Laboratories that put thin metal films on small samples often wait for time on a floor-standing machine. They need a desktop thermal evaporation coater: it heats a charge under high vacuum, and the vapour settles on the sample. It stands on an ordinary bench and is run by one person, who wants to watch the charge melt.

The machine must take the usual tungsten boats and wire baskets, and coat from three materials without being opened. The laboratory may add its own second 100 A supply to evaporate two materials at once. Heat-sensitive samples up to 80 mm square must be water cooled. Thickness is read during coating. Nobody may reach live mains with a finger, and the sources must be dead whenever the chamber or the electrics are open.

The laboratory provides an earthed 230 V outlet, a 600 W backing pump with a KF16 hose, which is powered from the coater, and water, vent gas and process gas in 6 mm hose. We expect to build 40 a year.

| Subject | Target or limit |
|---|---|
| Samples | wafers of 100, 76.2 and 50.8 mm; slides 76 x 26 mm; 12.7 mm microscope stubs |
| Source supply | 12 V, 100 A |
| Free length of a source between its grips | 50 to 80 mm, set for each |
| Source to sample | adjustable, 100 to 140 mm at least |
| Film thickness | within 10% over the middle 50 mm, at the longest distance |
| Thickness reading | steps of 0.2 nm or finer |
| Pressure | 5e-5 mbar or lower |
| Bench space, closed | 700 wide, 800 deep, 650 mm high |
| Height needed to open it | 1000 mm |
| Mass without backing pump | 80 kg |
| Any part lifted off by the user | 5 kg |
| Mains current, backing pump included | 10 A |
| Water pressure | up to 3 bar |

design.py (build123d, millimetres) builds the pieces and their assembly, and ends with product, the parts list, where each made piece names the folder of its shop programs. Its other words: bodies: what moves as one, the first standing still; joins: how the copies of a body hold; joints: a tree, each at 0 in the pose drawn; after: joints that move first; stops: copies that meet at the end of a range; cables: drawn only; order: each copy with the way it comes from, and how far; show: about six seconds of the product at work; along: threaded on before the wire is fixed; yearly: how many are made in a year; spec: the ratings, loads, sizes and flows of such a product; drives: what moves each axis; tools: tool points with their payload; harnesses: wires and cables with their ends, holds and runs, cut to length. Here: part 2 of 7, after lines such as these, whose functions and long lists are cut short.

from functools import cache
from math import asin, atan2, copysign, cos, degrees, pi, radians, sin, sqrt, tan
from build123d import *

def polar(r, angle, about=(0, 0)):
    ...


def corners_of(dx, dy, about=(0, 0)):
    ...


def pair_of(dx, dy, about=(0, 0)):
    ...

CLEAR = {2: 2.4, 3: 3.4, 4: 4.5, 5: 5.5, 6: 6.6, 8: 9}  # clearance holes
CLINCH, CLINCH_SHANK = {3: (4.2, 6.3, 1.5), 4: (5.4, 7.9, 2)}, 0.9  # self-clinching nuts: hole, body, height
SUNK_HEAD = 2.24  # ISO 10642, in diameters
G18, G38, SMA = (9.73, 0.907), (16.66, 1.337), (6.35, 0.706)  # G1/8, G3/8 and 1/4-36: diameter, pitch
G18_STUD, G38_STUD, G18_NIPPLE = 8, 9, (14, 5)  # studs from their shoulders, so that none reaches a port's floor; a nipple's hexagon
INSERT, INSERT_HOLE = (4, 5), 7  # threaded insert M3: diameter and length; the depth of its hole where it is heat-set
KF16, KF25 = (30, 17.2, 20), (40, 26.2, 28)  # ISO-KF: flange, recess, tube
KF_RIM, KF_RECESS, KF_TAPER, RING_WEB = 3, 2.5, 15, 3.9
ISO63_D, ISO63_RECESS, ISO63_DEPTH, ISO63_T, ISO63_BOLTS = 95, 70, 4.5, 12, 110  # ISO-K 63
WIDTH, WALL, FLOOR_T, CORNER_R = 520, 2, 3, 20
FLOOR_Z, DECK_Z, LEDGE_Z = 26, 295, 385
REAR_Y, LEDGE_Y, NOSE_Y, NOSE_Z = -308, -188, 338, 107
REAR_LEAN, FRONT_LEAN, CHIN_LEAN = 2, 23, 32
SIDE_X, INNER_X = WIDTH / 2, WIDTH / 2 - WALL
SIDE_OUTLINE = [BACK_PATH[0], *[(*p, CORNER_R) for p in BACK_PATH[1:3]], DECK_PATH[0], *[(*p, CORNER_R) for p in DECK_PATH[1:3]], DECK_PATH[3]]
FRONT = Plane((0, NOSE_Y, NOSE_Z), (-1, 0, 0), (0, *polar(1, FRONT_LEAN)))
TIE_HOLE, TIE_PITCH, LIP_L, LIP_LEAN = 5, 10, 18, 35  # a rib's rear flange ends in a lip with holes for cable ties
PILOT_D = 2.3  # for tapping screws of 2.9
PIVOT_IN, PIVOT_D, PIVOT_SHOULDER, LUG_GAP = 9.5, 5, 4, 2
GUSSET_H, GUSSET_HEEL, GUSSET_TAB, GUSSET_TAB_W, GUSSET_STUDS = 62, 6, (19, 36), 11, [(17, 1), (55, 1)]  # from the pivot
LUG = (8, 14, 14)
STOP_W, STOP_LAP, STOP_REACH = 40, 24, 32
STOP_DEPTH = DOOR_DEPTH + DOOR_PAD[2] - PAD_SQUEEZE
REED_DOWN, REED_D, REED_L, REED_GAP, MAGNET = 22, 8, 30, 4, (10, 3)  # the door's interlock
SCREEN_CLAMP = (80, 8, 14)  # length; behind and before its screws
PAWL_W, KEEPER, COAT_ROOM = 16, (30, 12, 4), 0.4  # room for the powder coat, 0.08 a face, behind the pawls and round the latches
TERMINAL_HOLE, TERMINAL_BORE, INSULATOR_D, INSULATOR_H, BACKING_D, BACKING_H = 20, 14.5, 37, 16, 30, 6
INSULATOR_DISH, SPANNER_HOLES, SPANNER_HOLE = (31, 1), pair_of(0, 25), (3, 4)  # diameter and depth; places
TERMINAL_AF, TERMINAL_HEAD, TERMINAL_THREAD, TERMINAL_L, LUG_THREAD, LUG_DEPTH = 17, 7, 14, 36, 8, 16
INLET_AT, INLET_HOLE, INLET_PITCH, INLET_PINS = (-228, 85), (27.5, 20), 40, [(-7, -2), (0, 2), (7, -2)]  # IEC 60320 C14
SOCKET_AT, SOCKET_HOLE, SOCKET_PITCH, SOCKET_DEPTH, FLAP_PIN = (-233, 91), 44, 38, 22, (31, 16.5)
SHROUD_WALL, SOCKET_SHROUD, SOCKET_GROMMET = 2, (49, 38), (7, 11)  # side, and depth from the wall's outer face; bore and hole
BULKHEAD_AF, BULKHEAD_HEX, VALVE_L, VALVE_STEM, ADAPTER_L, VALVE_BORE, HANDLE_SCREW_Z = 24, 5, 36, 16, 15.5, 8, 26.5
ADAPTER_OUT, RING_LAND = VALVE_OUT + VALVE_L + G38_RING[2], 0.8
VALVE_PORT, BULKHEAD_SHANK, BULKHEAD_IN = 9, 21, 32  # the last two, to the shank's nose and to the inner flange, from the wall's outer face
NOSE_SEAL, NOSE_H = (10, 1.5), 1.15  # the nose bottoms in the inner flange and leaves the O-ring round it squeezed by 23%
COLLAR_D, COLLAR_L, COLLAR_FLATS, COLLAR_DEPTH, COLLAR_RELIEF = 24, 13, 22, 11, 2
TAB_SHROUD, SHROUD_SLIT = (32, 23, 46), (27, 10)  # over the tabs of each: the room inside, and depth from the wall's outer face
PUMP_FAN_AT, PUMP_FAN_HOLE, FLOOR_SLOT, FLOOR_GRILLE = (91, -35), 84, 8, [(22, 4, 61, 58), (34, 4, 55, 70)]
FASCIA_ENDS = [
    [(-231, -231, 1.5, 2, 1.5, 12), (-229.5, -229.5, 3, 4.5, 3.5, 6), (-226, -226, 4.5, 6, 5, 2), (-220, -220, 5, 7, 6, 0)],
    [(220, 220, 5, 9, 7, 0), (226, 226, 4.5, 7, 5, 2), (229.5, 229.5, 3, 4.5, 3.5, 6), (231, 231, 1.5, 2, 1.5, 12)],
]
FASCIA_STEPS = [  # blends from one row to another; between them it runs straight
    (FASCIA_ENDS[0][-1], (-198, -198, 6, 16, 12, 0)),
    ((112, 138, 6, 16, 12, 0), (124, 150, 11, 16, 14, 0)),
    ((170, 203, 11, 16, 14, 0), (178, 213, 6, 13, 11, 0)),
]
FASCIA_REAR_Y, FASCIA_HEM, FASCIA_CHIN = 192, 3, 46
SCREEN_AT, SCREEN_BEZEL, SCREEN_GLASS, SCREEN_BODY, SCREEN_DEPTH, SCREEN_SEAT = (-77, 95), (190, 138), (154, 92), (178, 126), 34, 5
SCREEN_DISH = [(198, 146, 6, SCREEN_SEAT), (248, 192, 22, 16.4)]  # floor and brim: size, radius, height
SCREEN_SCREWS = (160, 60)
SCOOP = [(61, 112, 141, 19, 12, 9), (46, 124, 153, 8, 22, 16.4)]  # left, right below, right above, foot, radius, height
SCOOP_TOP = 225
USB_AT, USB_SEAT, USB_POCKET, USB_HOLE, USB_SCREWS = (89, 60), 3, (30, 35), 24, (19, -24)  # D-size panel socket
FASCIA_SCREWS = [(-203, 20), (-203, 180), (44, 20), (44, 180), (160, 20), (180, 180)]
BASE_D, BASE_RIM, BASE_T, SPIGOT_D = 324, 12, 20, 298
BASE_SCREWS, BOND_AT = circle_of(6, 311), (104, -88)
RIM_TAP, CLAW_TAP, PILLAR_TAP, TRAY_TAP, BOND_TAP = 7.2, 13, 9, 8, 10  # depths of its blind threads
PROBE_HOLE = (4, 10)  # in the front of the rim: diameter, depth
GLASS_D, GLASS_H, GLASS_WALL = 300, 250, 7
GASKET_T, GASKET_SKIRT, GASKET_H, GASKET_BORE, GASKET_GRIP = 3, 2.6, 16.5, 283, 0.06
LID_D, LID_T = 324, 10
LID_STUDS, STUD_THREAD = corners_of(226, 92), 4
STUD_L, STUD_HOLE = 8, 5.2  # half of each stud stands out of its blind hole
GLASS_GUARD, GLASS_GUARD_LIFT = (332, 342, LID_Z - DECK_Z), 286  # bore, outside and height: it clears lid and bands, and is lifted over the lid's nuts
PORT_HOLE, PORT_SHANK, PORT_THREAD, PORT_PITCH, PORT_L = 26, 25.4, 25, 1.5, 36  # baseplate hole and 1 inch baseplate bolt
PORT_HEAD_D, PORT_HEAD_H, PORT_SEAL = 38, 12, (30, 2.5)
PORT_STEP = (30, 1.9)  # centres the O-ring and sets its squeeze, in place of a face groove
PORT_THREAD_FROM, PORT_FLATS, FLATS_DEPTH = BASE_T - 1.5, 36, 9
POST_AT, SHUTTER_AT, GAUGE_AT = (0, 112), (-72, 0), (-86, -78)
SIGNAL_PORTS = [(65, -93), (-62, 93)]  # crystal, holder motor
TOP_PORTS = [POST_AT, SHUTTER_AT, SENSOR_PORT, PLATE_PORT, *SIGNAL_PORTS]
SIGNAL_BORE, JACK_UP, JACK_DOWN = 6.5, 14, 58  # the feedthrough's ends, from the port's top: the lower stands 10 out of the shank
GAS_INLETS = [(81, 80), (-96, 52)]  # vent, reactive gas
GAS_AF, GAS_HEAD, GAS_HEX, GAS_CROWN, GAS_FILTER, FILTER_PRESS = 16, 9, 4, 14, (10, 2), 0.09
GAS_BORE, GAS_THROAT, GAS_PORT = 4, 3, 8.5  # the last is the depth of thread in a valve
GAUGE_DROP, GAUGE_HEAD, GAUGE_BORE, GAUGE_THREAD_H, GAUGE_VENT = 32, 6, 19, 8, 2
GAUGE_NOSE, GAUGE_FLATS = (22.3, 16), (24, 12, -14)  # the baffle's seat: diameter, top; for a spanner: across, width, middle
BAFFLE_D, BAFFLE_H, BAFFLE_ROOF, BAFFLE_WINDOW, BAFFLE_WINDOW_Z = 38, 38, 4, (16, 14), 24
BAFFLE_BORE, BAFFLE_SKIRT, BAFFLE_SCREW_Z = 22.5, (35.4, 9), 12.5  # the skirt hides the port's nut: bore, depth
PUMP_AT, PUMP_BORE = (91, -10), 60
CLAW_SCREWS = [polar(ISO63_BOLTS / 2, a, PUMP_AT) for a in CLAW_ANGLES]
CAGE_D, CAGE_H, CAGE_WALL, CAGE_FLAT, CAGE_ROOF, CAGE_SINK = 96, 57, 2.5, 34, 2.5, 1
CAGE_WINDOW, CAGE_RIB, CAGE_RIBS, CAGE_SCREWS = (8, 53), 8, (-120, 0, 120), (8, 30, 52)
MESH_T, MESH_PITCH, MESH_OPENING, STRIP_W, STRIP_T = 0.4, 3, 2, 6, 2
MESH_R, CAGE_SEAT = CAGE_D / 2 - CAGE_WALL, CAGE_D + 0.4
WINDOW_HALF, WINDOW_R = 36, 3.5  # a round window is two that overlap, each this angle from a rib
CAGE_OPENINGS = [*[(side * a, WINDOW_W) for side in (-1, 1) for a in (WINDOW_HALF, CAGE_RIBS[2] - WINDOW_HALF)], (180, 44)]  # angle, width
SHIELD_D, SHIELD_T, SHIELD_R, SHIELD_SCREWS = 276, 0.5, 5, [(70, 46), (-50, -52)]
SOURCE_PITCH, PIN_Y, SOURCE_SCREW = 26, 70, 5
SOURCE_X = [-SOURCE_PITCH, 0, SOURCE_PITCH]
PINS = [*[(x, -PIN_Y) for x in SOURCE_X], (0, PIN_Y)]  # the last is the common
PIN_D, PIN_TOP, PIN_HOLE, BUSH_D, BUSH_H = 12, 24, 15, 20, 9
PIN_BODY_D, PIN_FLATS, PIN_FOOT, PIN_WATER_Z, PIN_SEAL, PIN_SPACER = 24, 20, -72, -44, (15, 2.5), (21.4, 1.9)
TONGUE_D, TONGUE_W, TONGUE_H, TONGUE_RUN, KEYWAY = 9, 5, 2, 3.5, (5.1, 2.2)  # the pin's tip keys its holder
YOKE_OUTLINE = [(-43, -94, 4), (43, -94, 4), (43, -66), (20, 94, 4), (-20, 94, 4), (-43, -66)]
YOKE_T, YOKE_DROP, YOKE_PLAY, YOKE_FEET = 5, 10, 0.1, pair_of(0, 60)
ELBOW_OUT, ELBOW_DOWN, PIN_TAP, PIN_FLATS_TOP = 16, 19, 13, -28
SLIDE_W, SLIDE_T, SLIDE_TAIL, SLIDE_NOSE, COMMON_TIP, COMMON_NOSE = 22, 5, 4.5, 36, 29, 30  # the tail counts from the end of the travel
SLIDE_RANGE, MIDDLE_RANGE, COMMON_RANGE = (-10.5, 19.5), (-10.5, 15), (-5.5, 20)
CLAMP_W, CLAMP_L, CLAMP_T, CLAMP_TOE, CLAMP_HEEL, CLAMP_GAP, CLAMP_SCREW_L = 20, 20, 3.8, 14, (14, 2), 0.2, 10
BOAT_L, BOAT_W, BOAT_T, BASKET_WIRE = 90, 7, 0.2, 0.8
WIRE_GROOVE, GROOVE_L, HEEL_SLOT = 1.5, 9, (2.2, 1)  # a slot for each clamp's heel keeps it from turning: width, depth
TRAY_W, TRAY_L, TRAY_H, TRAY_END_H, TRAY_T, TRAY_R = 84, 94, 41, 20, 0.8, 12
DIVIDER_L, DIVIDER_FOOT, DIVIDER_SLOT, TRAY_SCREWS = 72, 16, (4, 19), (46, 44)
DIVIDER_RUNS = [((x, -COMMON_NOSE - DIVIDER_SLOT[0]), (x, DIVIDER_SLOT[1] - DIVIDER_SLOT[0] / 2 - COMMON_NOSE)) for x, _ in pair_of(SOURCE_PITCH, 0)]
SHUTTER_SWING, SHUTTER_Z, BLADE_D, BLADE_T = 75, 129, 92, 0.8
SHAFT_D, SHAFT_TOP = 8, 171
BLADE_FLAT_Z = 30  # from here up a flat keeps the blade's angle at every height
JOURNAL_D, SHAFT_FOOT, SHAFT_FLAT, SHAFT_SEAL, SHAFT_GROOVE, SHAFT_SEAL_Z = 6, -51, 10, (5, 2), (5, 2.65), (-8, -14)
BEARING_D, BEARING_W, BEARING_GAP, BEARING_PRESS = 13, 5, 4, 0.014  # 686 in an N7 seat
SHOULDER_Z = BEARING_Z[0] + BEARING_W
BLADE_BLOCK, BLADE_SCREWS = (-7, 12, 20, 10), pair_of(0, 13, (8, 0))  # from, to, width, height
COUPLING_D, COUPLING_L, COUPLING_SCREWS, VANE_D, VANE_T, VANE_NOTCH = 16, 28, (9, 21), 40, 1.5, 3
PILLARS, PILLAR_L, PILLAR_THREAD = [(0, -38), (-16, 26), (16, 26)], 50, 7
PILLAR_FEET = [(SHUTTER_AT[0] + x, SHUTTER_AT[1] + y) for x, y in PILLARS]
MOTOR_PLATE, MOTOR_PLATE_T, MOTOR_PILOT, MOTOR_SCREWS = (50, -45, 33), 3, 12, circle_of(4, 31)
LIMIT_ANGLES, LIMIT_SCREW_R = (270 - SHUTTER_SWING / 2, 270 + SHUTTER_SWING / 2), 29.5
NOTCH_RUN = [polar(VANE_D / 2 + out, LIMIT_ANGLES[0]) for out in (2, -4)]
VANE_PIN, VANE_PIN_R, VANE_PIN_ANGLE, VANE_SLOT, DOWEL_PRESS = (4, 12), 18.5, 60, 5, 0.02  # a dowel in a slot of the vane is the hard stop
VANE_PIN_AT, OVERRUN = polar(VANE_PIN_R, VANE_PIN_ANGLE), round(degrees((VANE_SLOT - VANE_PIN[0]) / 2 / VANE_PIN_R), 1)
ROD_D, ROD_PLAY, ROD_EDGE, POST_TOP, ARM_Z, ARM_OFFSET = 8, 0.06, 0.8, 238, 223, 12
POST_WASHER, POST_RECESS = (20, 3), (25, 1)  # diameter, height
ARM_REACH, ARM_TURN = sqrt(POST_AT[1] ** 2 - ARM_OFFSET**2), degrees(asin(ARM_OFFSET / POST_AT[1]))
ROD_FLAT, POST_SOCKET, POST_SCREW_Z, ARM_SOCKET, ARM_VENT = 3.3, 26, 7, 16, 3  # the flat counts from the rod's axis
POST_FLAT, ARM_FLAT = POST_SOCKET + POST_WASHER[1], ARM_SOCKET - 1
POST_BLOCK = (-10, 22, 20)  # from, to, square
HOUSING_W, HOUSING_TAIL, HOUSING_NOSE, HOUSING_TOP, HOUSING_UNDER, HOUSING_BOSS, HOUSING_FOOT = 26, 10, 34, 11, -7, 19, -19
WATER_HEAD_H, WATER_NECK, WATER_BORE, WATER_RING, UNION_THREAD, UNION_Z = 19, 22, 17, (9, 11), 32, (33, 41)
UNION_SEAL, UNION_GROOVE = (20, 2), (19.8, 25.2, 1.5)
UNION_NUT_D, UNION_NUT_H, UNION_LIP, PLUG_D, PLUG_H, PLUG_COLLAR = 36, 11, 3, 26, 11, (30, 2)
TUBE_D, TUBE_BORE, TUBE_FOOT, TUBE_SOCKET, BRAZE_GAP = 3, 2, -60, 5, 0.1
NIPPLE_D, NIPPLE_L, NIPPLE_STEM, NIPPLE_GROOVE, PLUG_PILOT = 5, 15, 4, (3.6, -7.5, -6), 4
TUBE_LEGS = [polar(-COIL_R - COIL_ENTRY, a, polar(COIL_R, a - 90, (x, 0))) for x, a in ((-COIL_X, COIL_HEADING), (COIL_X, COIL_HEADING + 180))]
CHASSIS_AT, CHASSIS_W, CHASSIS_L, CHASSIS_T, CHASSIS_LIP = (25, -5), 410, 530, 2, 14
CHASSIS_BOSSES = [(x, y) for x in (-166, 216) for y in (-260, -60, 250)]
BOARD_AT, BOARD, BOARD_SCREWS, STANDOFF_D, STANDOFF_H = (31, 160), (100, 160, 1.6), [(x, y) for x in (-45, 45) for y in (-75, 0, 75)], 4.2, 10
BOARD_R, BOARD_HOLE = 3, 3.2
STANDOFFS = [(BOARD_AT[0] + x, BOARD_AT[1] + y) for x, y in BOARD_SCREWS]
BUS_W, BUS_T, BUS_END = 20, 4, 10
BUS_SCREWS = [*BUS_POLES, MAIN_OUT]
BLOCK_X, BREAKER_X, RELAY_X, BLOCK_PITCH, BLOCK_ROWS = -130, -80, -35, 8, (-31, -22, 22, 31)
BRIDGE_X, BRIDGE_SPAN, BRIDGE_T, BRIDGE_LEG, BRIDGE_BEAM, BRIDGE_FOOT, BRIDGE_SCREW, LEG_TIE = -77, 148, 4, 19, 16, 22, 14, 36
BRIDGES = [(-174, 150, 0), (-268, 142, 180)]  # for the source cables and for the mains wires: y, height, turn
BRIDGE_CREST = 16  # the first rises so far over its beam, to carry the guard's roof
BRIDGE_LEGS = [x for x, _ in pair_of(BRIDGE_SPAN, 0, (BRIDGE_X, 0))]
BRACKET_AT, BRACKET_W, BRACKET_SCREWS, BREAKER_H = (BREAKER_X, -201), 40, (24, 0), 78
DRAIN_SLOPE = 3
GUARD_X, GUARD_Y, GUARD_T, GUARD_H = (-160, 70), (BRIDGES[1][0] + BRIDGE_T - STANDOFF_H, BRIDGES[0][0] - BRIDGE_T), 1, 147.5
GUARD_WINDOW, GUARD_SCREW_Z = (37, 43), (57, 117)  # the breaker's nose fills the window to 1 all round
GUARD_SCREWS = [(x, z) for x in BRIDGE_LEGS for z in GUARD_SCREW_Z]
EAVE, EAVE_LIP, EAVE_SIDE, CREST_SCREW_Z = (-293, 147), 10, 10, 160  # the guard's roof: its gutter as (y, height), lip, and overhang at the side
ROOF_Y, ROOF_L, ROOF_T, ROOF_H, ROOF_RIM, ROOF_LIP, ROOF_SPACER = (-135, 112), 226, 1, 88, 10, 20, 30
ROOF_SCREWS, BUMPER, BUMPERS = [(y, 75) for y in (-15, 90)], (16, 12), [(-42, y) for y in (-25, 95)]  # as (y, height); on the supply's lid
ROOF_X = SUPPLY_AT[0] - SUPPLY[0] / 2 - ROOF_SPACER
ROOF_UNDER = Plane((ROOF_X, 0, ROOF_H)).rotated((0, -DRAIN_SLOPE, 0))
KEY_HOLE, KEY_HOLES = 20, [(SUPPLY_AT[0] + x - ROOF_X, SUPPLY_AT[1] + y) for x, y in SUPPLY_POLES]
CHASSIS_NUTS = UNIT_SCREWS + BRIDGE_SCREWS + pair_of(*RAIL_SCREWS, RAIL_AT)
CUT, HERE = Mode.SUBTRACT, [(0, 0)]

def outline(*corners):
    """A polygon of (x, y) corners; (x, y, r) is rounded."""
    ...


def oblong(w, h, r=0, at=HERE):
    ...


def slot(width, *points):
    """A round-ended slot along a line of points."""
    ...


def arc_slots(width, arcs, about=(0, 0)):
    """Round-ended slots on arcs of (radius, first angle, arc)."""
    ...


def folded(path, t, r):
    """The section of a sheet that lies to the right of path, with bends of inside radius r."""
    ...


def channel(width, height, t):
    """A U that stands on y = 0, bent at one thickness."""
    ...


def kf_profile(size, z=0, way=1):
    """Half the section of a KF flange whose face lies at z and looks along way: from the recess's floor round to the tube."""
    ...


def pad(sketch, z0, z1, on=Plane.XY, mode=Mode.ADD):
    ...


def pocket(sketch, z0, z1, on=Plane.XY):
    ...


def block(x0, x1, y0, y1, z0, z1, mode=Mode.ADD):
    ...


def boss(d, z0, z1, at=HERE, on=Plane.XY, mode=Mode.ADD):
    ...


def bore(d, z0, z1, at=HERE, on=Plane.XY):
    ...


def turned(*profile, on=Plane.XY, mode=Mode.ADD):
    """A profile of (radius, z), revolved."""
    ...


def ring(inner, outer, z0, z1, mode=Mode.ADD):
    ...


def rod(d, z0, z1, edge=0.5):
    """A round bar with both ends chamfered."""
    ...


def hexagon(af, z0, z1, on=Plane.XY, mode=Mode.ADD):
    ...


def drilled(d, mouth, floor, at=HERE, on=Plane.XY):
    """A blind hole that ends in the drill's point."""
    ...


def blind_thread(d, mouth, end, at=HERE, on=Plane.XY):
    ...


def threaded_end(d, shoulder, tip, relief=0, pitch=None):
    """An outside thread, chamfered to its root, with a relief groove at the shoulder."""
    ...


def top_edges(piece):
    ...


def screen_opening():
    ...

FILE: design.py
def make_right_stay():
    """A gusset inside the door's flange, with its origin on the pivot; its tab lands on the rear wall when the door lies level."""
    land, (near, far) = PIVOT_IN - WALL, GUSSET_TAB
    edge = land + WALL + 1
    with BuildPart() as stay:
        pad(folded([(0, GUSSET_H), (0, land), (GUSSET_TAB_W, land)], WALL, WALL), -GUSSET_HEEL, far)
        gusset = outline((edge, -GUSSET_HEEL, 2), (GUSSET_H, -GUSSET_HEEL, 2), (GUSSET_H, GUSSET_HEEL, 5), (2 * edge, far, 5), (0, far), (0, near), (edge, near))
        pad(gusset, -WALL, GUSSET_TAB_W, Plane.YZ, Mode.INTERSECT)
        bore(CLEAR[4], -WALL, 0, GUSSET_STUDS, Plane.YZ)
    return stay.part


def make_left_stay():
    with BuildPart() as stay:
        add(make_right_stay())
        mirror(about=Plane.YZ, mode=Mode.REPLACE)
    return stay.part


def make_hinge_lug():
    with BuildPart() as lug:
        pad(oblong(*LUG[:2]), 0, LUG[2])
        bore(4, -LUG[0] / 2, LUG[0] / 2, [(0, PIVOT_IN - WALL)], Plane.YZ)
    return lug.part


def make_latch_keeper():
    with BuildPart() as keeper:
        pad(oblong(*KEEPER[:2], 2), 0, KEEPER[2])
    return keeper.part


def make_door_stop():
    """A Z on the inside of the rear wall; the door's top edge lies at y = 0."""
    depth = STOP_DEPTH - WALL
    with BuildPart() as stop:
        pad(folded([(STOP_LAP, 0), (4, 0), (4, depth), (-STOP_REACH, depth)], WALL, WALL), -STOP_W / 2, STOP_W / 2, Plane.YZ)
        bore(REED_D + 0.5, depth, depth + WALL, [(0, -REED_DOWN)])
    return stop.part


def eased(first, last, across):
    """The rows of a blend: so many sizes, which lie across it, change evenly, and the heights along an S."""
    shares = [(t, t - 0.12 * sin(2 * pi * t)) for t in (k / 6 for k in range(7))]
    return [[a + (b - a) * share[k >= across] for k, (a, b) in enumerate(zip(first, last))] for share in shares]


def fascia_section(at_nose, at_brow, on_deck, on_front, on_chin, drawn_in):
    """One row of the fascia: it lies on deck, front and chin, and closes inside the cabinet."""
    nose, up, out = Vector(NOSE_Y, NOSE_Z), Vector(polar(1, 90 + FRONT_LEAN)), Vector(polar(1, FRONT_LEAN))
    down, under = Vector(polar(1, 270 - CHIN_LEAN)), Vector(polar(1, -CHIN_LEAN))
    face, hem, rear = nose + out * on_front, nose + down * (FASCIA_CHIN - drawn_in), FASCIA_REAR_Y + drawn_in
    brow = face + up * ((DECK_Z + on_deck - face.Y) / up.Y)
    tip = face + up * ((on_chin - on_front * out.dot(under)) / up.dot(under))
    corners = [Vector(rear - 3, DECK_Z - 4), Vector(rear + 2, DECK_Z + min(on_deck / 2, FASCIA_HEM)), brow, tip,
               hem + under * on_chin - down * (on_chin / 2), hem - under * 5, Vector(rear, NOSE_Z)]
    points = [Vector(-at_nose - (at_brow - at_nose) * (c.Y - NOSE_Z) / (DECK_Z - NOSE_Z), c.X, c.Y) for c in corners]
    with BuildLine() as line:
        last = points[0]
        for before, corner, after, blend in zip(points, points[1:], points[2:], (2, 12, 9, 3)):
            start, end = corner + (before - corner).normalized() * blend, corner + (after - corner).normalized() * blend
            Line(last, start)
            Bezier(start, corner, end)
            last = end
        Polyline(last, *points[-2:], points[0])
    return Face(line.wire())


def make_fascia():
    blends = [FASCIA_ENDS[0], *[eased(*step, 2) for step in FASCIA_STEPS], FASCIA_ENDS[1]]
    straights = [(a[-1], b[0]) for a, b in zip(blends[1:], blends[2:])]
    with BuildPart() as fascia:
        for rows in blends + straights:
            loft([fascia_section(*row) for row in rows])
        pocket(outline(*SIDE_OUTLINE), -SIDE_X, SIDE_X, Plane.YZ)
        loft([FRONT.offset(h) * oblong(w, v, r, [SCREEN_AT]) for w, v, r, h in eased(*SCREEN_DISH, 3)], mode=CUT)
        loft([FRONT.offset(h) * outline((left, foot, r * 0.6), (below, foot, r * 1.4), (above, SCOOP_TOP), (left, SCOOP_TOP))
              for left, below, above, foot, r, h in eased(*SCOOP, 5)], mode=CUT)
        loft([FRONT.offset(USB_SEAT + h) * oblong(USB_POCKET[0] + h, USB_POCKET[1] + h, 3 + h / 2, [USB_AT]) for h in (0, 8)], mode=CUT)
        pocket(screen_opening(), 0, SCREEN_SEAT, FRONT)
        bore(USB_HOLE, 0, USB_SEAT, [USB_AT], FRONT)
        bore(CLEAR[3], 0, USB_SEAT, pair_of(*USB_SCREWS, USB_AT), FRONT)
        bore(PILOT_D, 0, 9, FASCIA_SCREWS, FRONT)
    return fascia.part


def make_screen_clamp():
    """An angle on the screen's back, whose edge bears on the inside of the front."""
    reach, (length, heel, toe) = SCREEN_DEPTH - SCREEN_SEAT - WALL, SCREEN_CLAMP
    with BuildPart() as clamp:
        pad(folded([(-heel, 0), (toe, 0), (toe, reach)], WALL, WALL), -length / 2, length / 2, Plane.XZ)
        bore(CLEAR[4], -WALL, 0, pair_of(0, SCREEN_SCREWS[1]))
    return clamp.part


def make_terminal_insulator():
    """The stud's head sits in the dish, between two holes for a pin spanner."""
    rim = INSULATOR_H + INSULATOR_DISH[1]
    with BuildPart() as insulator:
        boss(INSULATOR_D, 0, rim)
        fillet(top_edges(insulator), 1.5)
        boss(TERMINAL_HOLE - 0.4, 0.2 - WALL, 0)
        bore(INSULATOR_DISH[0], INSULATOR_H, rim)
        bore(TERMINAL_BORE, -WALL, INSULATOR_H)
        drilled(SPANNER_HOLE[0], INSULATOR_H, INSULATOR_H - SPANNER_HOLE[1], SPANNER_HOLES)
    return insulator.part


def make_terminal_backing():
    with BuildPart() as backing:
        rod(BACKING_D, 0, BACKING_H)
        bore(TERMINAL_BORE, 0, BACKING_H)
    return backing.part


def make_terminal_stud():
    """Tapped at both ends: outside for the knob, inside for the lug's screw."""
    with BuildPart() as stud:
        turned((0, 0), (0.6 * TERMINAL_AF, 0), (0.6 * TERMINAL_AF, TERMINAL_HEAD - 1), (TERMINAL_AF / 2 - 0.1, TERMINAL_HEAD), (0, TERMINAL_HEAD))
        hexagon(TERMINAL_AF, 0, TERMINAL_HEAD, mode=Mode.INTERSECT)
        threaded_end(TERMINAL_THREAD, 0, -TERMINAL_L)
        blind_thread(LUG_THREAD, TERMINAL_HEAD, TERMINAL_HEAD - LUG_DEPTH)
        blind_thread(LUG_THREAD, -TERMINAL_L, LUG_DEPTH - TERMINAL_L)
    return stud.part


def make_socket_shroud():
    """Closes the pump socket's back against fingers and spray, and takes its four screws; z = 0 is the wall's outer face"""
    side, depth = SOCKET_SHROUD
    with BuildPart() as shroud:
        pad(oblong(side, side, 5), -depth, -WALL)
        bore(side - 2 * SHROUD_WALL, SHROUD_WALL - depth, -WALL)
        bore(INSERT[0], -WALL - INSERT_HOLE, -WALL, corners_of(SOCKET_PITCH, SOCKET_PITCH))
        bore(SOCKET_GROMMET[1], -depth, SHROUD_WALL - depth)
        block(-1.5, 1.5, -side / 2, 0, -WALL - 2, -WALL, CUT)  # a drain at its lowest point
    return shroud.part


def make_tab_shroud():
    """Screwed over the tabs of the inlet or the switch; the wires leave through the slit in its end. z = 0 is the wall's outer face"""
    (width, height, depth), screws = TAB_SHROUD, pair_of(INLET_PITCH, 0)
    with BuildPart() as shroud:
        pad(oblong(width + 2 * SHROUD_WALL, height + 2 * SHROUD_WALL, 3), -depth, -WALL)
        pad(slot(9, *screws), -depth, -WALL)
        pocket(oblong(width, height, 1), SHROUD_WALL - depth, -WALL)
        pocket(oblong(*SHROUD_SLIT, 2), -depth, SHROUD_WALL - depth)
        bore(INSERT[0], -WALL - INSERT_HOLE, -WALL, screws)
    return shroud.part


def make_foreline_bulkhead():
    """G3/8 at both ends. The valve is screwed tight on it first; the nut inside the wall then holds it handle up. z = 0 is the wall's outer face."""
    with BuildPart() as bulkhead:
        add(make_nut(VALVE_BORE, BULKHEAD_AF, BULKHEAD_HEX))
        threaded_end(G38[0], BULKHEAD_HEX, BULKHEAD_HEX + G38_STUD, 2, G38[1])
        threaded_end(G38[0], 0, NOSE_H - BULKHEAD_SHANK, WALL, G38[1])
        boss(NOSE_SEAL[0], -BULKHEAD_SHANK, 0)
        bore(VALVE_BORE, -BULKHEAD_SHANK, BULKHEAD_HEX + G38_STUD)
    return bulkhead.part


def make_inner_flange():
    """KF16 for the turbo's hose, screwed on the bulkhead's shank; z = 0 is the turned floor on which the O-ring seals"""
    face, back = BULKHEAD_SHANK - BULKHEAD_IN, COLLAR_DEPTH - COLLAR_L
    with BuildPart() as flange:
        turned((0, face + KF_RECESS), *kf_profile(KF16, face, -1), (KF16[2] / 2, back), (0, back))
        boss(COLLAR_D, back, COLLAR_DEPTH)
        pocket(oblong(COLLAR_D, 4, at=pair_of(0, COLLAR_FLATS + 4)), back, COLLAR_DEPTH)
        bore(G38[0], 0, COLLAR_DEPTH)
        bore(17, 0, COLLAR_RELIEF)  # thread relief
        bore(VALVE_BORE, face, 0)
    return flange.part


def make_flange_adapter():
    """G3/8 to KF16, for the backing pump's hose; a land under its shoulder centres the sealing ring."""
    with BuildPart() as adapter:
        turned((0, ADAPTER_L - KF_RECESS), *kf_profile(KF16, ADAPTER_L), (KF16[2] / 2, 0), (0, 0))
        boss(G38[0], -RING_LAND, 0)
        threaded_end(G38[0], -RING_LAND, -G38_STUD, 1.5, G38[1])
        bore(VALVE_BORE, -G38_STUD, ADAPTER_L)
    return adapter.part


def make_chassis():
    """Its origin lies under the chamber's axis."""
    with BuildPart() as chassis:
        pad(channel(CHASSIS_W, CHASSIS_LIP, CHASSIS_T), -CHASSIS_L / 2, CHASSIS_L / 2, Plane((*CHASSIS_AT, 0), (1, 0, 0), (0, -1, 0)))
        bore(CLEAR[5], 0, CHASSIS_T, CHASSIS_BOSSES)
        bore(CLINCH[4][0], 0, CHASSIS_T, CHASSIS_NUTS)
        bore(STANDOFF_D, 0, CHASSIS_T, STANDOFFS)
        pocket(oblong(PUMP_FAN_HOLE, PUMP_FAN_HOLE, 4, [PUMP_FAN_AT]), 0, CHASSIS_T)
    return chassis.part


def tie_bridge(height, crest=0):
    """Stands on two feet; cables are tied to its legs and through the holes of its beam."""
    outer, inner, soffit, top = (BRIDGE_SPAN + BRIDGE_LEG) / 2, (BRIDGE_SPAN - BRIDGE_LEG) / 2, height - BRIDGE_BEAM, height + crest
    pad(folded([(0, top), (0, 0), (-BRIDGE_FOOT, 0)], BRIDGE_T, BRIDGE_T), -outer, outer, Plane.YZ)
    pocket(outline((-inner, 0), (inner, 0), (inner, soffit, 10), (-inner, soffit, 10)), 0, BRIDGE_FOOT, Plane.XZ)
    pad(outline((-outer, 0), (outer, 0), (outer, top, 5), (-outer, top, 5)), 0, BRIDGE_FOOT, Plane.XZ, Mode.INTERSECT)
    bore(TIE_HOLE, 0, BRIDGE_T, [(x, soffit + BRIDGE_BEAM / 2) for x in range(-70, 71, TIE_PITCH)], Plane.XZ)
    bore(TIE_HOLE, 0, BRIDGE_T, corners_of(BRIDGE_SPAN, TIE_PITCH, (0, LEG_TIE)), Plane.XZ)
    bore(CLEAR[4], 0, BRIDGE_T, pair_of(BRIDGE_SPAN, 0, (0, -BRIDGE_SCREW)))


def make_cable_bridge():
    with BuildPart() as bridge:
        tie_bridge(BRIDGES[0][1], BRIDGE_CREST)
        bore(4, 0, BRIDGE_T, pair_of(BRIDGE_SPAN, 0, (0, CREST_SCREW_Z)), Plane.XZ)
    return bridge.part


def make_wire_bridge():
    """Four standoffs hold the mains guard clear of its ties."""
    with BuildPart() as bridge:
        tie_bridge(BRIDGES[1][1])
        bore(STANDOFF_D, 0, BRIDGE_T, [(x - BRIDGE_X, z) for x, z in GUARD_SCREWS], Plane.XZ)
    return bridge.part


def make_breaker_bracket():
    """An angle that carries the breaker's short rail."""
    with BuildPart() as bracket:
        pad(folded([(0, BREAKER_H + 18), (0, 0), (-BRIDGE_FOOT, 0)], BRIDGE_T, BRIDGE_T), -BRACKET_W / 2, BRACKET_W / 2, Plane.YZ)
        bore(CLEAR[4], 0, BRIDGE_T, pair_of(*BRACKET_SCREWS, (0, -BRIDGE_SCREW)))
        bore(4, 0, BRIDGE_T, pair_of(*BRACKET_SCREWS, (0, BREAKER_H)), Plane.XZ)
    return bracket.part


def make_mains_guard():
    """Screwed before the terminals of rail, breaker and filter; the breaker's nose, with toggle and test button, stands out of its window."""
    (x0, x1), (rear, front) = GUARD_X, GUARD_Y
    with BuildPart() as guard:
        pad(folded([(x0, rear), (x1, rear), (x1, front - 8)], GUARD_T, GUARD_T), 0, GUARD_H)
        pocket(oblong(*GUARD_WINDOW, 1, [(BREAKER_X, BREAKER_H)]), -rear, GUARD_T - rear, Plane.XZ)
        bore(CLEAR[3], -rear, GUARD_T - rear, GUARD_SCREWS, Plane.XZ)
    return guard.part


def make_guard_roof():
    """Overhangs guard and toggle. Drips run back into its gutter, and leave that at the ends, over the floor's rear slots."""
    (rear, low), front = EAVE, GUARD_Y[1]
    path = [(front, BRIDGES[0][1] + BRIDGE_CREST), (front, low + (front - rear) * tan(radians(DRAIN_SLOPE))), EAVE, (rear, low + EAVE_LIP)]
    with BuildPart() as roof:
        pad(folded(path, GUARD_T, GUARD_T), GUARD_X[0], GUARD_X[1] + EAVE_SIDE, Plane.YZ)
        bore(CLEAR[4], -front, GUARD_T - front, [(x, CREST_SCREW_Z) for x in BRIDGE_LEGS], Plane.XZ)
    return roof.part


def make_drip_roof():
    """Lies under the water joints of the baseplate; between its rims a drip runs to the lip and falls through the floor."""
    (rear, front), bend = ROOF_Y, 2 * ROOF_T
    along = Plane(ROOF_UNDER.origin + Vector(0, (rear + front) / 2), (0, 1, 0), ROOF_UNDER.x_dir)
    knee = (ROOF_X, ROOF_H)
    with BuildPart() as roof:
        pad(channel(front - rear, ROOF_RIM, ROOF_T), bend, ROOF_L, along)
        pad(folded([polar(2 * bend, DRAIN_SLOPE, knee), knee, (ROOF_X, ROOF_H - ROOF_LIP)], ROOF_T, ROOF_T), bend - front, -rear - bend, Plane.XZ)
        bore(CLEAR[4], ROOF_X - ROOF_T, ROOF_X, ROOF_SCREWS, Plane.YZ)
        bore(KEY_HOLE, 0, ROOF_T, KEY_HOLES, ROOF_UNDER)
    return roof.part


def make_bus_bar():
    """Joins the main contactor to the break contacts of the other three; its origin lies on the main contactor's pole."""
    poles = [(x - BUS_SCREWS[-1][0], 0) for x, _ in BUS_SCREWS]
    with BuildPart() as bar:
        block(poles[0][0] - BUS_END, BUS_END, -BUS_W / 2, BUS_W / 2, 0, BUS_T)
        bore(CLEAR[6], 0, BUS_T, poles)
    return bar.part


def make_controller_board():
    with BuildPart() as board:
        pad(oblong(*BOARD[:2], BOARD_R), 0, BOARD[2])
        bore(BOARD_HOLE, 0, BOARD[2], BOARD_SCREWS)
    return board.part

# ---- Chamber
def make_baseplate():
    """The air presses it up against the glass with 7.2 kN, at 25 MPa between the ports."""
    under = -BASE_T
    with BuildPart() as plate:
        rod(BASE_D, -BASE_RIM, 0, 1)
        rod(SPIGOT_D, under, 1 - BASE_RIM, 1)
        bore(PORT_HOLE, under, 0, [*TOP_PORTS, GAUGE_AT])
        bore(PIN_HOLE, under, 0, PINS)
        bore(G18[0], under, 0, GAS_INLETS)  # G1/8 ports, sealed on the turned underside
        bore(PUMP_BORE, under, 0, [PUMP_AT])
        bore(CAGE_SEAT, -CAGE_SINK, 0, [PUMP_AT])
        bore(ISO63_RECESS, under, under + ISO63_DEPTH, [PUMP_AT])  # ISO 63 port
        blind_thread(8, under, under + CLAW_TAP, CLAW_SCREWS)
        blind_thread(6, under, under + BOND_TAP, [BOND_AT])
        blind_thread(4, under, under + PILLAR_TAP, PILLAR_FEET + YOKE_FEET)
        blind_thread(4, -BASE_RIM, RIM_TAP - BASE_RIM, BASE_SCREWS)
        blind_thread(3, 0, -TRAY_TAP, corners_of(*TRAY_SCREWS) + SHIELD_SCREWS)
        drilled(PROBE_HOLE[0], BASE_D / 2, BASE_D / 2 - PROBE_HOLE[1], [(0, -BASE_RIM / 2)], radial(90))
    return plate.part


def make_glass_cylinder():
    with BuildPart() as glass:
        ring(GLASS_D - 2 * GLASS_WALL, GLASS_D, 0, GLASS_H)
    return glass.part


def make_rim_gasket():
    """An L of 60 Shore: the air squeezes its flat by 10 to 20% between glass and plate, and the skirt grips the glass."""
    inner, outer = (GLASS_D - GASKET_GRIP) / 2, GLASS_D / 2 + GASKET_SKIRT
    with BuildPart() as gasket:
        turned((GASKET_BORE / 2, 0), (outer - 0.5, 0), (outer, 0.5), (outer, GASKET_H), (inner, GASKET_H), (inner, GASKET_T), (GASKET_BORE / 2, GASKET_T))
    return gasket.part


def make_lid():
    with BuildPart() as lid:
        rod(LID_D, 0, LID_T, 0.8)
        blind_thread(STUD_THREAD, LID_T, LID_T - STUD_HOLE, LID_STUDS)
    return lid.part


def make_glass_guard():
    """Stands loose on the deck round the glass, and stops its shards if it breaks under vacuum."""
    with BuildPart() as guard:
        ring(*GLASS_GUARD[:2], 0, GLASS_GUARD[2])
    return guard.part


def port_blank(head=PORT_HEAD_H):
    """A 1 inch baseplate bolt: a head with the step for its O-ring, a shank and an M25 x 1.5 thread."""
    rod(PORT_HEAD_D, PORT_STEP[1], head)
    boss(PORT_HEAD_D, PORT_STEP[1], head - 1)
    boss(PORT_STEP[0], 0, PORT_STEP[1])
    boss(PORT_SHANK, 4 - BASE_T, 0)
    threaded_end(PORT_THREAD, 0, -PORT_L, pitch=PORT_PITCH)


def make_post_port():
    with BuildPart() as port:
        port_blank()
        pocket(oblong(4, PORT_HEAD_D, at=pair_of(PORT_FLATS + 4, 0)), PORT_HEAD_H - FLATS_DEPTH, PORT_HEAD_H)
        bore(POST_RECESS[0], PORT_HEAD_H - POST_RECESS[1], PORT_HEAD_H)
        bore(ROD_D, PORT_HEAD_H - POST_SOCKET, PORT_HEAD_H)
        bore(5, 0, PORT_HEAD_D / 2, [(0, POST_SCREW_Z)], radial(90))
    return port.part


def make_signal_port():
    with BuildPart() as port:
        port_blank()
        bore(SIGNAL_BORE, -PORT_L, PORT_HEAD_H)
    return port.part


def make_shutter_port():
    with BuildPart() as port:
        port_blank()
        bore(SHAFT_D, -PORT_L, PORT_HEAD_H)
        turned((0, PORT_HEAD_H - 2), (SHAFT_D / 2, PORT_HEAD_H - 2), (SHAFT_D / 2 + 0.7, PORT_HEAD_H), (0, PORT_HEAD_H), mode=CUT)  # lead-in for the seals
        bore(BEARING_D - 2, -PORT_L, SHOULDER_Z + 1)
        bore(BEARING_D - BEARING_PRESS, -PORT_L, SHOULDER_Z)
    return port.part


def make_water_port():
    """The upper ring of its head is knurled."""
    with BuildPart() as port:
        port_blank(WATER_HEAD_H)
        ring(PORT_HEAD_D - 3, PORT_HEAD_D, *WATER_RING, CUT)
        boss(WATER_NECK, WATER_HEAD_H, UNION_Z[0])
        rod(UNION_THREAD, *UNION_Z, 0.7)
        ring(*UNION_GROOVE[:2], UNION_Z[1] - UNION_GROOVE[2], UNION_Z[1], CUT)
        bore(WATER_BORE, -PORT_L, UNION_Z[1])
    return port.part


def make_water_plug():
    with BuildPart() as plug:
        rod(WATER_BORE - 0.2, -PLUG_PILOT, 1)
        boss(PLUG_COLLAR[0], 0, PLUG_COLLAR[1])
        rod(PLUG_D, 0, PLUG_H)
        bore(TUBE_D + BRAZE_GAP, -PLUG_PILOT, PLUG_H, TUBE_LEGS)
    return plug.part


def make_union_nut():
    """Knurled, and of stainless steel, since it is on the plug while the tubes are brazed; z = 0 is the face that bears on the plug's collar."""
    with BuildPart() as nut:
        rod(UNION_NUT_D, UNION_LIP - UNION_NUT_H, UNION_LIP, 0.8)
        bore(UNION_THREAD, UNION_LIP - UNION_NUT_H, 0)
        bore(UNION_THREAD + 0.3, -PLUG_COLLAR[1], 0)  # thread relief
        bore(PLUG_D + 0.5, 0, UNION_LIP)
    return nut.part


def make_gauge_port():
    """Goes in from below and has its locknut above; z = 0 is the baseplate's underside. KF25."""
    (nose, top), (across, width, middle) = GAUGE_NOSE, GAUGE_FLATS
    with BuildPart() as port:
        turned((0, KF_RECESS - GAUGE_DROP), *kf_profile(KF25, -GAUGE_DROP, -1), (KF25[2] / 2, -GAUGE_HEAD), (0, -GAUGE_HEAD))
        boss(PORT_HEAD_D, -GAUGE_HEAD, -PORT_STEP[1])
        boss(PORT_STEP[0], -PORT_STEP[1], 0)
        boss(PORT_SHANK, 0, BASE_T - 4)
        threaded_end(PORT_THREAD, 0, BASE_T + GAUGE_THREAD_H, pitch=PORT_PITCH)
        rod(nose, 0, BASE_T + top)
        pocket(oblong(KF25[2], 4, at=pair_of(0, across + 4)), middle - width / 2, middle + width / 2)
        bore(GAUGE_BORE, -GAUGE_DROP, BASE_T + top)
        bore(GAUGE_VENT, 0, PORT_SHANK / 2, [(0, BASE_T / 2)], radial(90))  # pumps out the gap round the shank
    return port.part


def make_gauge_baffle():
    """A cup that slips over the port's nose; its window is turned away from the sources, and a set screw keeps it so."""
    skirt, depth = BAFFLE_SKIRT
    with BuildPart() as cup:
        rod(BAFFLE_D, 0, BAFFLE_H, 0.8)
        boss(BAFFLE_D, 0, depth)
        bore(BAFFLE_BORE, 0, BAFFLE_H - BAFFLE_ROOF)
        bore(skirt, 0, depth)
        pocket(oblong(*BAFFLE_WINDOW, 4, [(0, BAFFLE_WINDOW_Z)]), 0, BAFFLE_D / 2, Plane.YZ)
        bore(3, 0, BAFFLE_D / 2, [(0, BAFFLE_SCREW_Z)], Plane.YZ)
        bore(GAUGE_VENT, 0, BAFFLE_D / 2, [(0, depth / 2)], Plane.YZ)
    return cup.part


def make_gas_inlet():
    """The gas leaves through a porous disc in its crown, so that no jet blows the charges about. It lies wholly in the vacuum and needs no seal."""
    with BuildPart() as inlet:
        hexagon(GAS_AF, 0, GAS_HEX)
        boss(GAS_CROWN, 0, GAS_HEAD)
        fillet(top_edges(inlet), 1.5)
        threaded_end(G18[0], 0, -G18_STUD, 2, G18[1])
        bore(GAS_BORE, -G18_STUD, GAS_HEAD)
        bore(GAS_FILTER[0] - FILTER_PRESS, GAS_HEAD - GAS_FILTER[1], GAS_HEAD)
    return inlet.part


def make_floor_shield():
    with BuildPart() as shield:
        boss(SHIELD_D, 0, SHIELD_T)
        bore(CAGE_D + 6, 0, SHIELD_T, [PUMP_AT])
        pocket(oblong(60, 84, at=[(PUMP_AT[0] + 30, PUMP_AT[1])]), 0, SHIELD_T)
        pocket(slot(PORT_HEAD_D + 6, SIGNAL_PORTS[0], Vector(SIGNAL_PORTS[0]) * 2), 0, SHIELD_T)
        fillet([e for e in shield.edges().filter_by(Axis.Z) if e.center().length > SHIELD_D / 2 - 0.1], SHIELD_R)
        bore(PORT_HEAD_D + 1, 0, SHIELD_T, [*TOP_PORTS, GAUGE_AT])
        bore(BUSH_D + 1, 0, SHIELD_T, PINS + GAS_INLETS)
        bore(CLEAR[3], 0, SHIELD_T, corners_of(*TRAY_SCREWS) + SHIELD_SCREWS)
    return shield.part


def cage_plan(inset):
    """The cage is a drum with a flat toward the sources."""
    with BuildSketch() as plan:
        Circle(CAGE_D / 2 - inset)
        split(bisect_by=Plane.YZ.offset(inset - CAGE_FLAT))
        fillet(plan.vertices().group_by(Axis.X)[0], 11 - inset)
    return plan.sketch


def radial(angle):
    """An upright plane through the axis, which looks out at that angle."""
    return Plane((0, 0, 0), (*polar(1, angle + 90), 0), (*polar(1, angle), 0))


def make_pump_cage():
    with BuildPart() as cage:
        pad(cage_plan(0), 0, CAGE_H)
        pocket(cage_plan(CAGE_WALL), 0, CAGE_H - CAGE_ROOF)
        for angle, width in CAGE_OPENINGS:
            pocket(oblong(width, CAGE_WINDOW[1] - CAGE_WINDOW[0], WINDOW_R, [(0, sum(CAGE_WINDOW) / 2)]), CAGE_D / 4, CAGE_D / 2, radial(angle))
        with Locations(*[radial(angle).location * Pos(0, z, CAGE_D / 2) for angle in CAGE_RIBS for z in CAGE_SCREWS]):
            CounterSinkHole(CLEAR[2] / 2, SUNK_HEAD, 2 * CAGE_WALL, 90)
    return cage.part


def make_mesh_strip():
    with BuildPart() as strip:
        block(-STRIP_W / 2, STRIP_W / 2, CAGE_SCREWS[0] - 2.5, CAGE_SCREWS[-1] + 2.5, 0, STRIP_T)
        bore(2, 0, STRIP_T, [(0, z) for z in CAGE_SCREWS])
    return strip.part


# ---- Sources
def make_current_pin():
    """The water crosses it just under the seal; the cable's lug is screwed to its foot, and the tongue on its tip keeps the holder square."""
    collar = -BASE_T - PIN_SPACER[1]
    with BuildPart() as pin:
        rod(PIN_BODY_D, PIN_FOOT, collar, 0.3)
        rod(PIN_D, collar - 1, PIN_TOP)
        boss(TONGUE_D, PIN_TOP, PIN_TOP + TONGUE_H)
        pocket(oblong(4, PIN_D, at=pair_of(TONGUE_W + 4, 0)), PIN_TOP, PIN_TOP + TONGUE_H)
        bore(CLEAR[SOURCE_SCREW], PIN_TOP, PIN_TOP + TONGUE_H)
        pocket(oblong(PIN_BODY_D, 4, at=pair_of(0, PIN_FLATS + 4)), PIN_FOOT, PIN_FLATS_TOP)
        bore(G18[0], -PIN_FLATS / 2, PIN_FLATS / 2, [(0, PIN_WATER_Z)], Plane.XZ)
        blind_thread(SOURCE_SCREW, PIN_TOP, PIN_TOP - PIN_TAP)
        blind_thread(LUG_THREAD, PIN_FOOT, PIN_FOOT + LUG_DEPTH)
    return pin.part


def make_pin_bush():
    with BuildPart() as bush:
        rod(BUSH_D, 0, BUSH_H)
        boss(BUSH_D, 0, 1)
        boss(PIN_HOLE - 0.1, -BASE_T - 1.5, 0)
        bore(PIN_D + 0.1, -BASE_T - 1.5, BUSH_H)
    return bush.part


def make_pin_spacer():
    """Insulates the pin's collar and sets the squeeze of its O-ring."""
    with BuildPart() as spacer:
        ring(PIN_SPACER[0], PIN_BODY_D + 1, 0, PIN_SPACER[1])
    return spacer.part


def make_pin_yoke():
    """Takes the four pins by their flats, so that no screw or cable turns or rocks them on their seals"""
    with BuildPart() as yoke:
        pad(outline(*YOKE_OUTLINE), 0, YOKE_T)
        for span, middle in ((2 * SOURCE_PITCH, PINS[1]), (0, PINS[3])):
            pocket(oblong(span + PIN_BODY_D + 1, PIN_FLATS + YOKE_PLAY, 5, [middle]), 0, YOKE_T)
        bore(CLEAR[4], 0, YOKE_T, YOKE_FEET)
    return yoke.part


def wire_grooves(places, nose):
    """Along the middle of each clamp, from a holder's nose."""
    return [((x, nose + copysign(1, nose)), (x, nose - copysign(GROOVE_L - WIRE_GROOVE / 2, nose))) for x in places]


def heel_slots(places, nose):
    width, length = CLAMP_HEEL
    return [pair_of(width, 0, (x, nose - copysign(CLAMP_L - length / 2, nose))) for x in places]


def slot_run(nose, travel, beyond):
    """Where a holder's pin lies at both ends of the travel, and so far beyond."""
    return [(0, -copysign(1, nose) * y) for y in (travel[1] + beyond, travel[0] - beyond)]


def source_seats(places, nose, travel):
    """The slot for the pin's screw and tongue, and at each place a clamp's thread, its heel's slot and a groove for a basket's wire.

    The sources lie beyond y = nose; a boat up to the clamp's width lies flat on the holder's face.
    Pins, holders and clamps are of half-hard copper, and their screws take 2 N m: 125 MPa under a slide screw's head, 50 MPa on the pin's 41 mm2.
    """
    pocket(slot(KEYWAY[0], *slot_run(nose, travel, (SOURCE_SCREW - KEYWAY[0]) / 2)), 0, SLIDE_T)
    pocket(slot(KEYWAY[0], *slot_run(nose, travel, TONGUE_RUN)), 0, KEYWAY[1])
    bore(SOURCE_SCREW, 0, SLIDE_T, [(x, nose - copysign(CLAMP_TOE, nose)) for x in places])
    for ends in heel_slots(places, nose):
        pocket(slot(HEEL_SLOT[0], *ends), SLIDE_T - HEEL_SLOT[1], SLIDE_T)
    for ends in wire_grooves(places, nose):
        pocket(slot(WIRE_GROOVE, *ends), SLIDE_T + BOAT_T - BASKET_WIRE, SLIDE_T)


def slide_blank(travel):
    block(-SLIDE_W / 2, SLIDE_W / 2, -travel[1] - SLIDE_TAIL, SLIDE_NOSE, 0, SLIDE_T)
    source_seats([0], SLIDE_NOSE, travel)


def make_source_slide():
    with BuildPart() as slide:
        slide_blank(SLIDE_RANGE)
    return slide.part


def make_middle_slide():
    """Shorter in the tail, to clear the sensor's port."""
    with BuildPart() as slide:
        slide_blank(MIDDLE_RANGE)
    return slide.part


def make_common_plate():
    half, shoulder = SOURCE_PITCH + SLIDE_W / 2, CLAMP_L + 3 - COMMON_NOSE
    with BuildPart() as plate:
        pad(outline((-half, -COMMON_NOSE), (half, -COMMON_NOSE), (half, shoulder, 3), (0, COMMON_TIP, 5), (-half, shoulder, 3)), 0, SLIDE_T)
        for ends in DIVIDER_RUNS:
            pocket(slot(DIVIDER_SLOT[0], *ends), 0, SLIDE_T)
        source_seats(SOURCE_X, -COMMON_NOSE, COMMON_RANGE)
    return plate.part


def make_source_clamp():
    """A plain strap: its heel stands in the holder, and the screw draws its flat face onto the source's end. 2 kN bend it with 200 MPa."""
    (width, length), back, top = CLAMP_HEEL, CLAMP_TOE - CLAMP_L, CLAMP_GAP + CLAMP_T
    with BuildPart() as clamp:
        block(-CLAMP_W / 2, CLAMP_W / 2, back, CLAMP_TOE, CLAMP_GAP, top)
        block(-width / 2, width / 2, back, back + length, -HEEL_SLOT[1], CLAMP_GAP)
        bore(CLEAR[SOURCE_SCREW], 0, top)
    return clamp.part


def round_shoulders(length):
    """Rounds the upper corners of the walls that stand along y."""
    half = length / 2
    pad(outline((-half, 0), (half, 0), (half, TRAY_H, TRAY_R), (-half, TRAY_H, TRAY_R)), -TRAY_W, TRAY_W, Plane.YZ, Mode.INTERSECT)


def make_source_tray():
    bend = 2 * TRAY_T
    with BuildPart() as tray:
        pad(channel(TRAY_W, TRAY_H, TRAY_T), bend - TRAY_L / 2, TRAY_L / 2 - bend, Plane.XZ)
        round_shoulders(TRAY_L - 2 * bend)
        pad(channel(TRAY_L, TRAY_END_H, TRAY_T), bend - TRAY_W / 2, TRAY_W / 2 - bend, Plane.YZ)
        bore(CLEAR[3], 0, TRAY_T, corners_of(*TRAY_SCREWS))
    return tray.part


def make_divider():
    with BuildPart() as divider:
        pad(folded([(DIVIDER_FOOT, 0), (-TRAY_T / 2, 0), (-TRAY_T / 2, TRAY_H)], TRAY_T, TRAY_T), -DIVIDER_L / 2, DIVIDER_L / 2, Plane.XZ)
        round_shoulders(DIVIDER_L)
        bore(CLEAR[3], 0, TRAY_T, pair_of(0, TRAY_SCREWS[1], ((TRAY_SCREWS[0] - SOURCE_PITCH) / 2, 0)))
    return divider.part


# ---- Shutter
def make_shutter_shaft():
    """Its grooves lie deep in the port, where a push on the blade bends it least."""
    with BuildPart() as shaft:
        rod(SHAFT_D - ROD_PLAY, SHOULDER_Z, SHAFT_TOP, 0.3)
        rod(JOURNAL_D, SHAFT_FOOT, SHOULDER_Z + 1)
        for z in SHAFT_SEAL_Z:
            ring(SHAFT_GROOVE[0], SHAFT_D, z - SHAFT_GROOVE[1] / 2, z + SHAFT_GROOVE[1] / 2, CUT)
        block(-3, 3, JOURNAL_D / 2 - 0.5, JOURNAL_D, SHAFT_FOOT, SHAFT_FOOT + SHAFT_FLAT, CUT)  # flat for the coupling's screw
        block(-SHAFT_D, SHAFT_D, -SHAFT_D, -ROD_FLAT, BLADE_FLAT_Z, SHAFT_TOP, CUT)
    return shaft.part


def make_bearing_spacer():
    with BuildPart() as spacer:
        ring(JOURNAL_D + 0.1, SHAFT_D, 0, BEARING_GAP)
    return spacer.part


def make_shutter_coupling():
    """Hangs from z = 0, where it bears on the lower bearing. The sensors see the notch in its vane at either end of the swing, just before the stop."""
    with BuildPart() as coupling:
        boss(SHAFT_D, -1, 0)
        rod(COUPLING_D, -COUPLING_L, -1)
        boss(VANE_D, -COUPLING_L, VANE_T - COUPLING_L)
        bore(JOURNAL_D, -COUPLING_L, 0)
        bore(4, 0, COUPLING_D / 2, [(0, -z) for z in COUPLING_SCREWS], radial(90))
        pocket(slot(VANE_NOTCH, *NOTCH_RUN), -COUPLING_L, VANE_T - COUPLING_L)
        pocket(arc_slots(VANE_SLOT, [(VANE_PIN_R, VANE_PIN_ANGLE - SHUTTER_SWING, SHUTTER_SWING)]), -COUPLING_L, VANE_T - COUPLING_L)
    return coupling.part


def make_motor_plate():
    width, y0, y1 = MOTOR_PLATE
    with BuildPart() as plate:
        pad(oblong(width, y1 - y0, 6, [(0, (y0 + y1) / 2)]), 0, MOTOR_PLATE_T)
        bore(MOTOR_PILOT + 0.2, 0, MOTOR_PLATE_T)
        bore(CLEAR[3], 0, MOTOR_PLATE_T, MOTOR_SCREWS)
        bore(CLEAR[4], 0, MOTOR_PLATE_T, PILLARS)
        bore(3, 0, MOTOR_PLATE_T, [polar(LIMIT_SCREW_R, a) for a in LIMIT_ANGLES])
        bore(VANE_PIN[0] - DOWEL_PRESS, 0, MOTOR_PLATE_T, [VANE_PIN_AT])
    return plate.part


def make_blade_block():
    x0, x1, width, height = BLADE_BLOCK
    with BuildPart() as clamp:
        block(x0, x1, -width / 2, width / 2, -height, 0)
        bore(SHAFT_D, -height, 0)
        bore(3, -height, 0, BLADE_SCREWS)
        bore(4, 0, width / 2, [(0, -height / 2)], radial(270))
    return clamp.part


def make_shutter_blade():
    reach, root, neck = -SHUTTER_AT[0], SHAFT_D / 2 + 0.5, BLADE_BLOCK[2] / 2
    with BuildPart() as blade:
        with BuildSketch() as plan:
            with Locations((reach, 0)):
                Circle(BLADE_D / 2)
            Polygon((root, -neck), (reach, -3 * neck), (reach, 3 * neck), (root, neck), align=None)
            fillet(plan.vertices().filter_by_position(Axis.X, root + 1, reach), 30)
        extrude(amount=BLADE_T)
        bore(CLEAR[3], 0, BLADE_T, BLADE_SCREWS)
    return blade.part


# ---- Sample holder
def flatted_rod(length, flat):
    """A ground rod with a flat toward -x at its foot, for a set screw."""
    rod(ROD_D - ROD_PLAY, 0, length, ROD_EDGE)
    block(-ROD_D, -ROD_FLAT, -ROD_D, ROD_D, 0, flat, CUT)


def make_post():
    """Its flat runs out above the washer, and so vents the socket."""
    with BuildPart() as post:
        flatted_rod(POST_TOP - PORT_HEAD_H + POST_SOCKET, POST_FLAT)
    return post.part


def make_post_washer():
    with BuildPart() as washer:
        rod(POST_WASHER[0], 0, POST_WASHER[1], 0.3)
        bore(ROD_D - 0.15, 0, POST_WASHER[1])
    return washer.part


def make_post_block():
    """Its origin lies on the arm's axis; one set screw holds the height, the other the tilt."""
    x0, x1, side = POST_BLOCK
    with BuildPart() as clamp:
        block(x0, x1, -side / 2, side / 2, -side / 2, side / 2)
        bore(ROD_D, -side / 2, side / 2, [(ARM_OFFSET, 0)])
        bore(ROD_D, -side / 2, side / 2, on=Plane.XZ)
        bore(6, -side / 2, 0, [(ARM_OFFSET, 0)], Plane.XZ)
        bore(6, x0, 0, on=Plane.YZ)
    return clamp.part


def make_holder_arm():
    with BuildPart() as arm:
        flatted_rod(round(ARM_REACH) + POST_BLOCK[2] / 2 + 1 - HOUSING_NOSE + ARM_SOCKET, ARM_FLAT)
    return arm.part
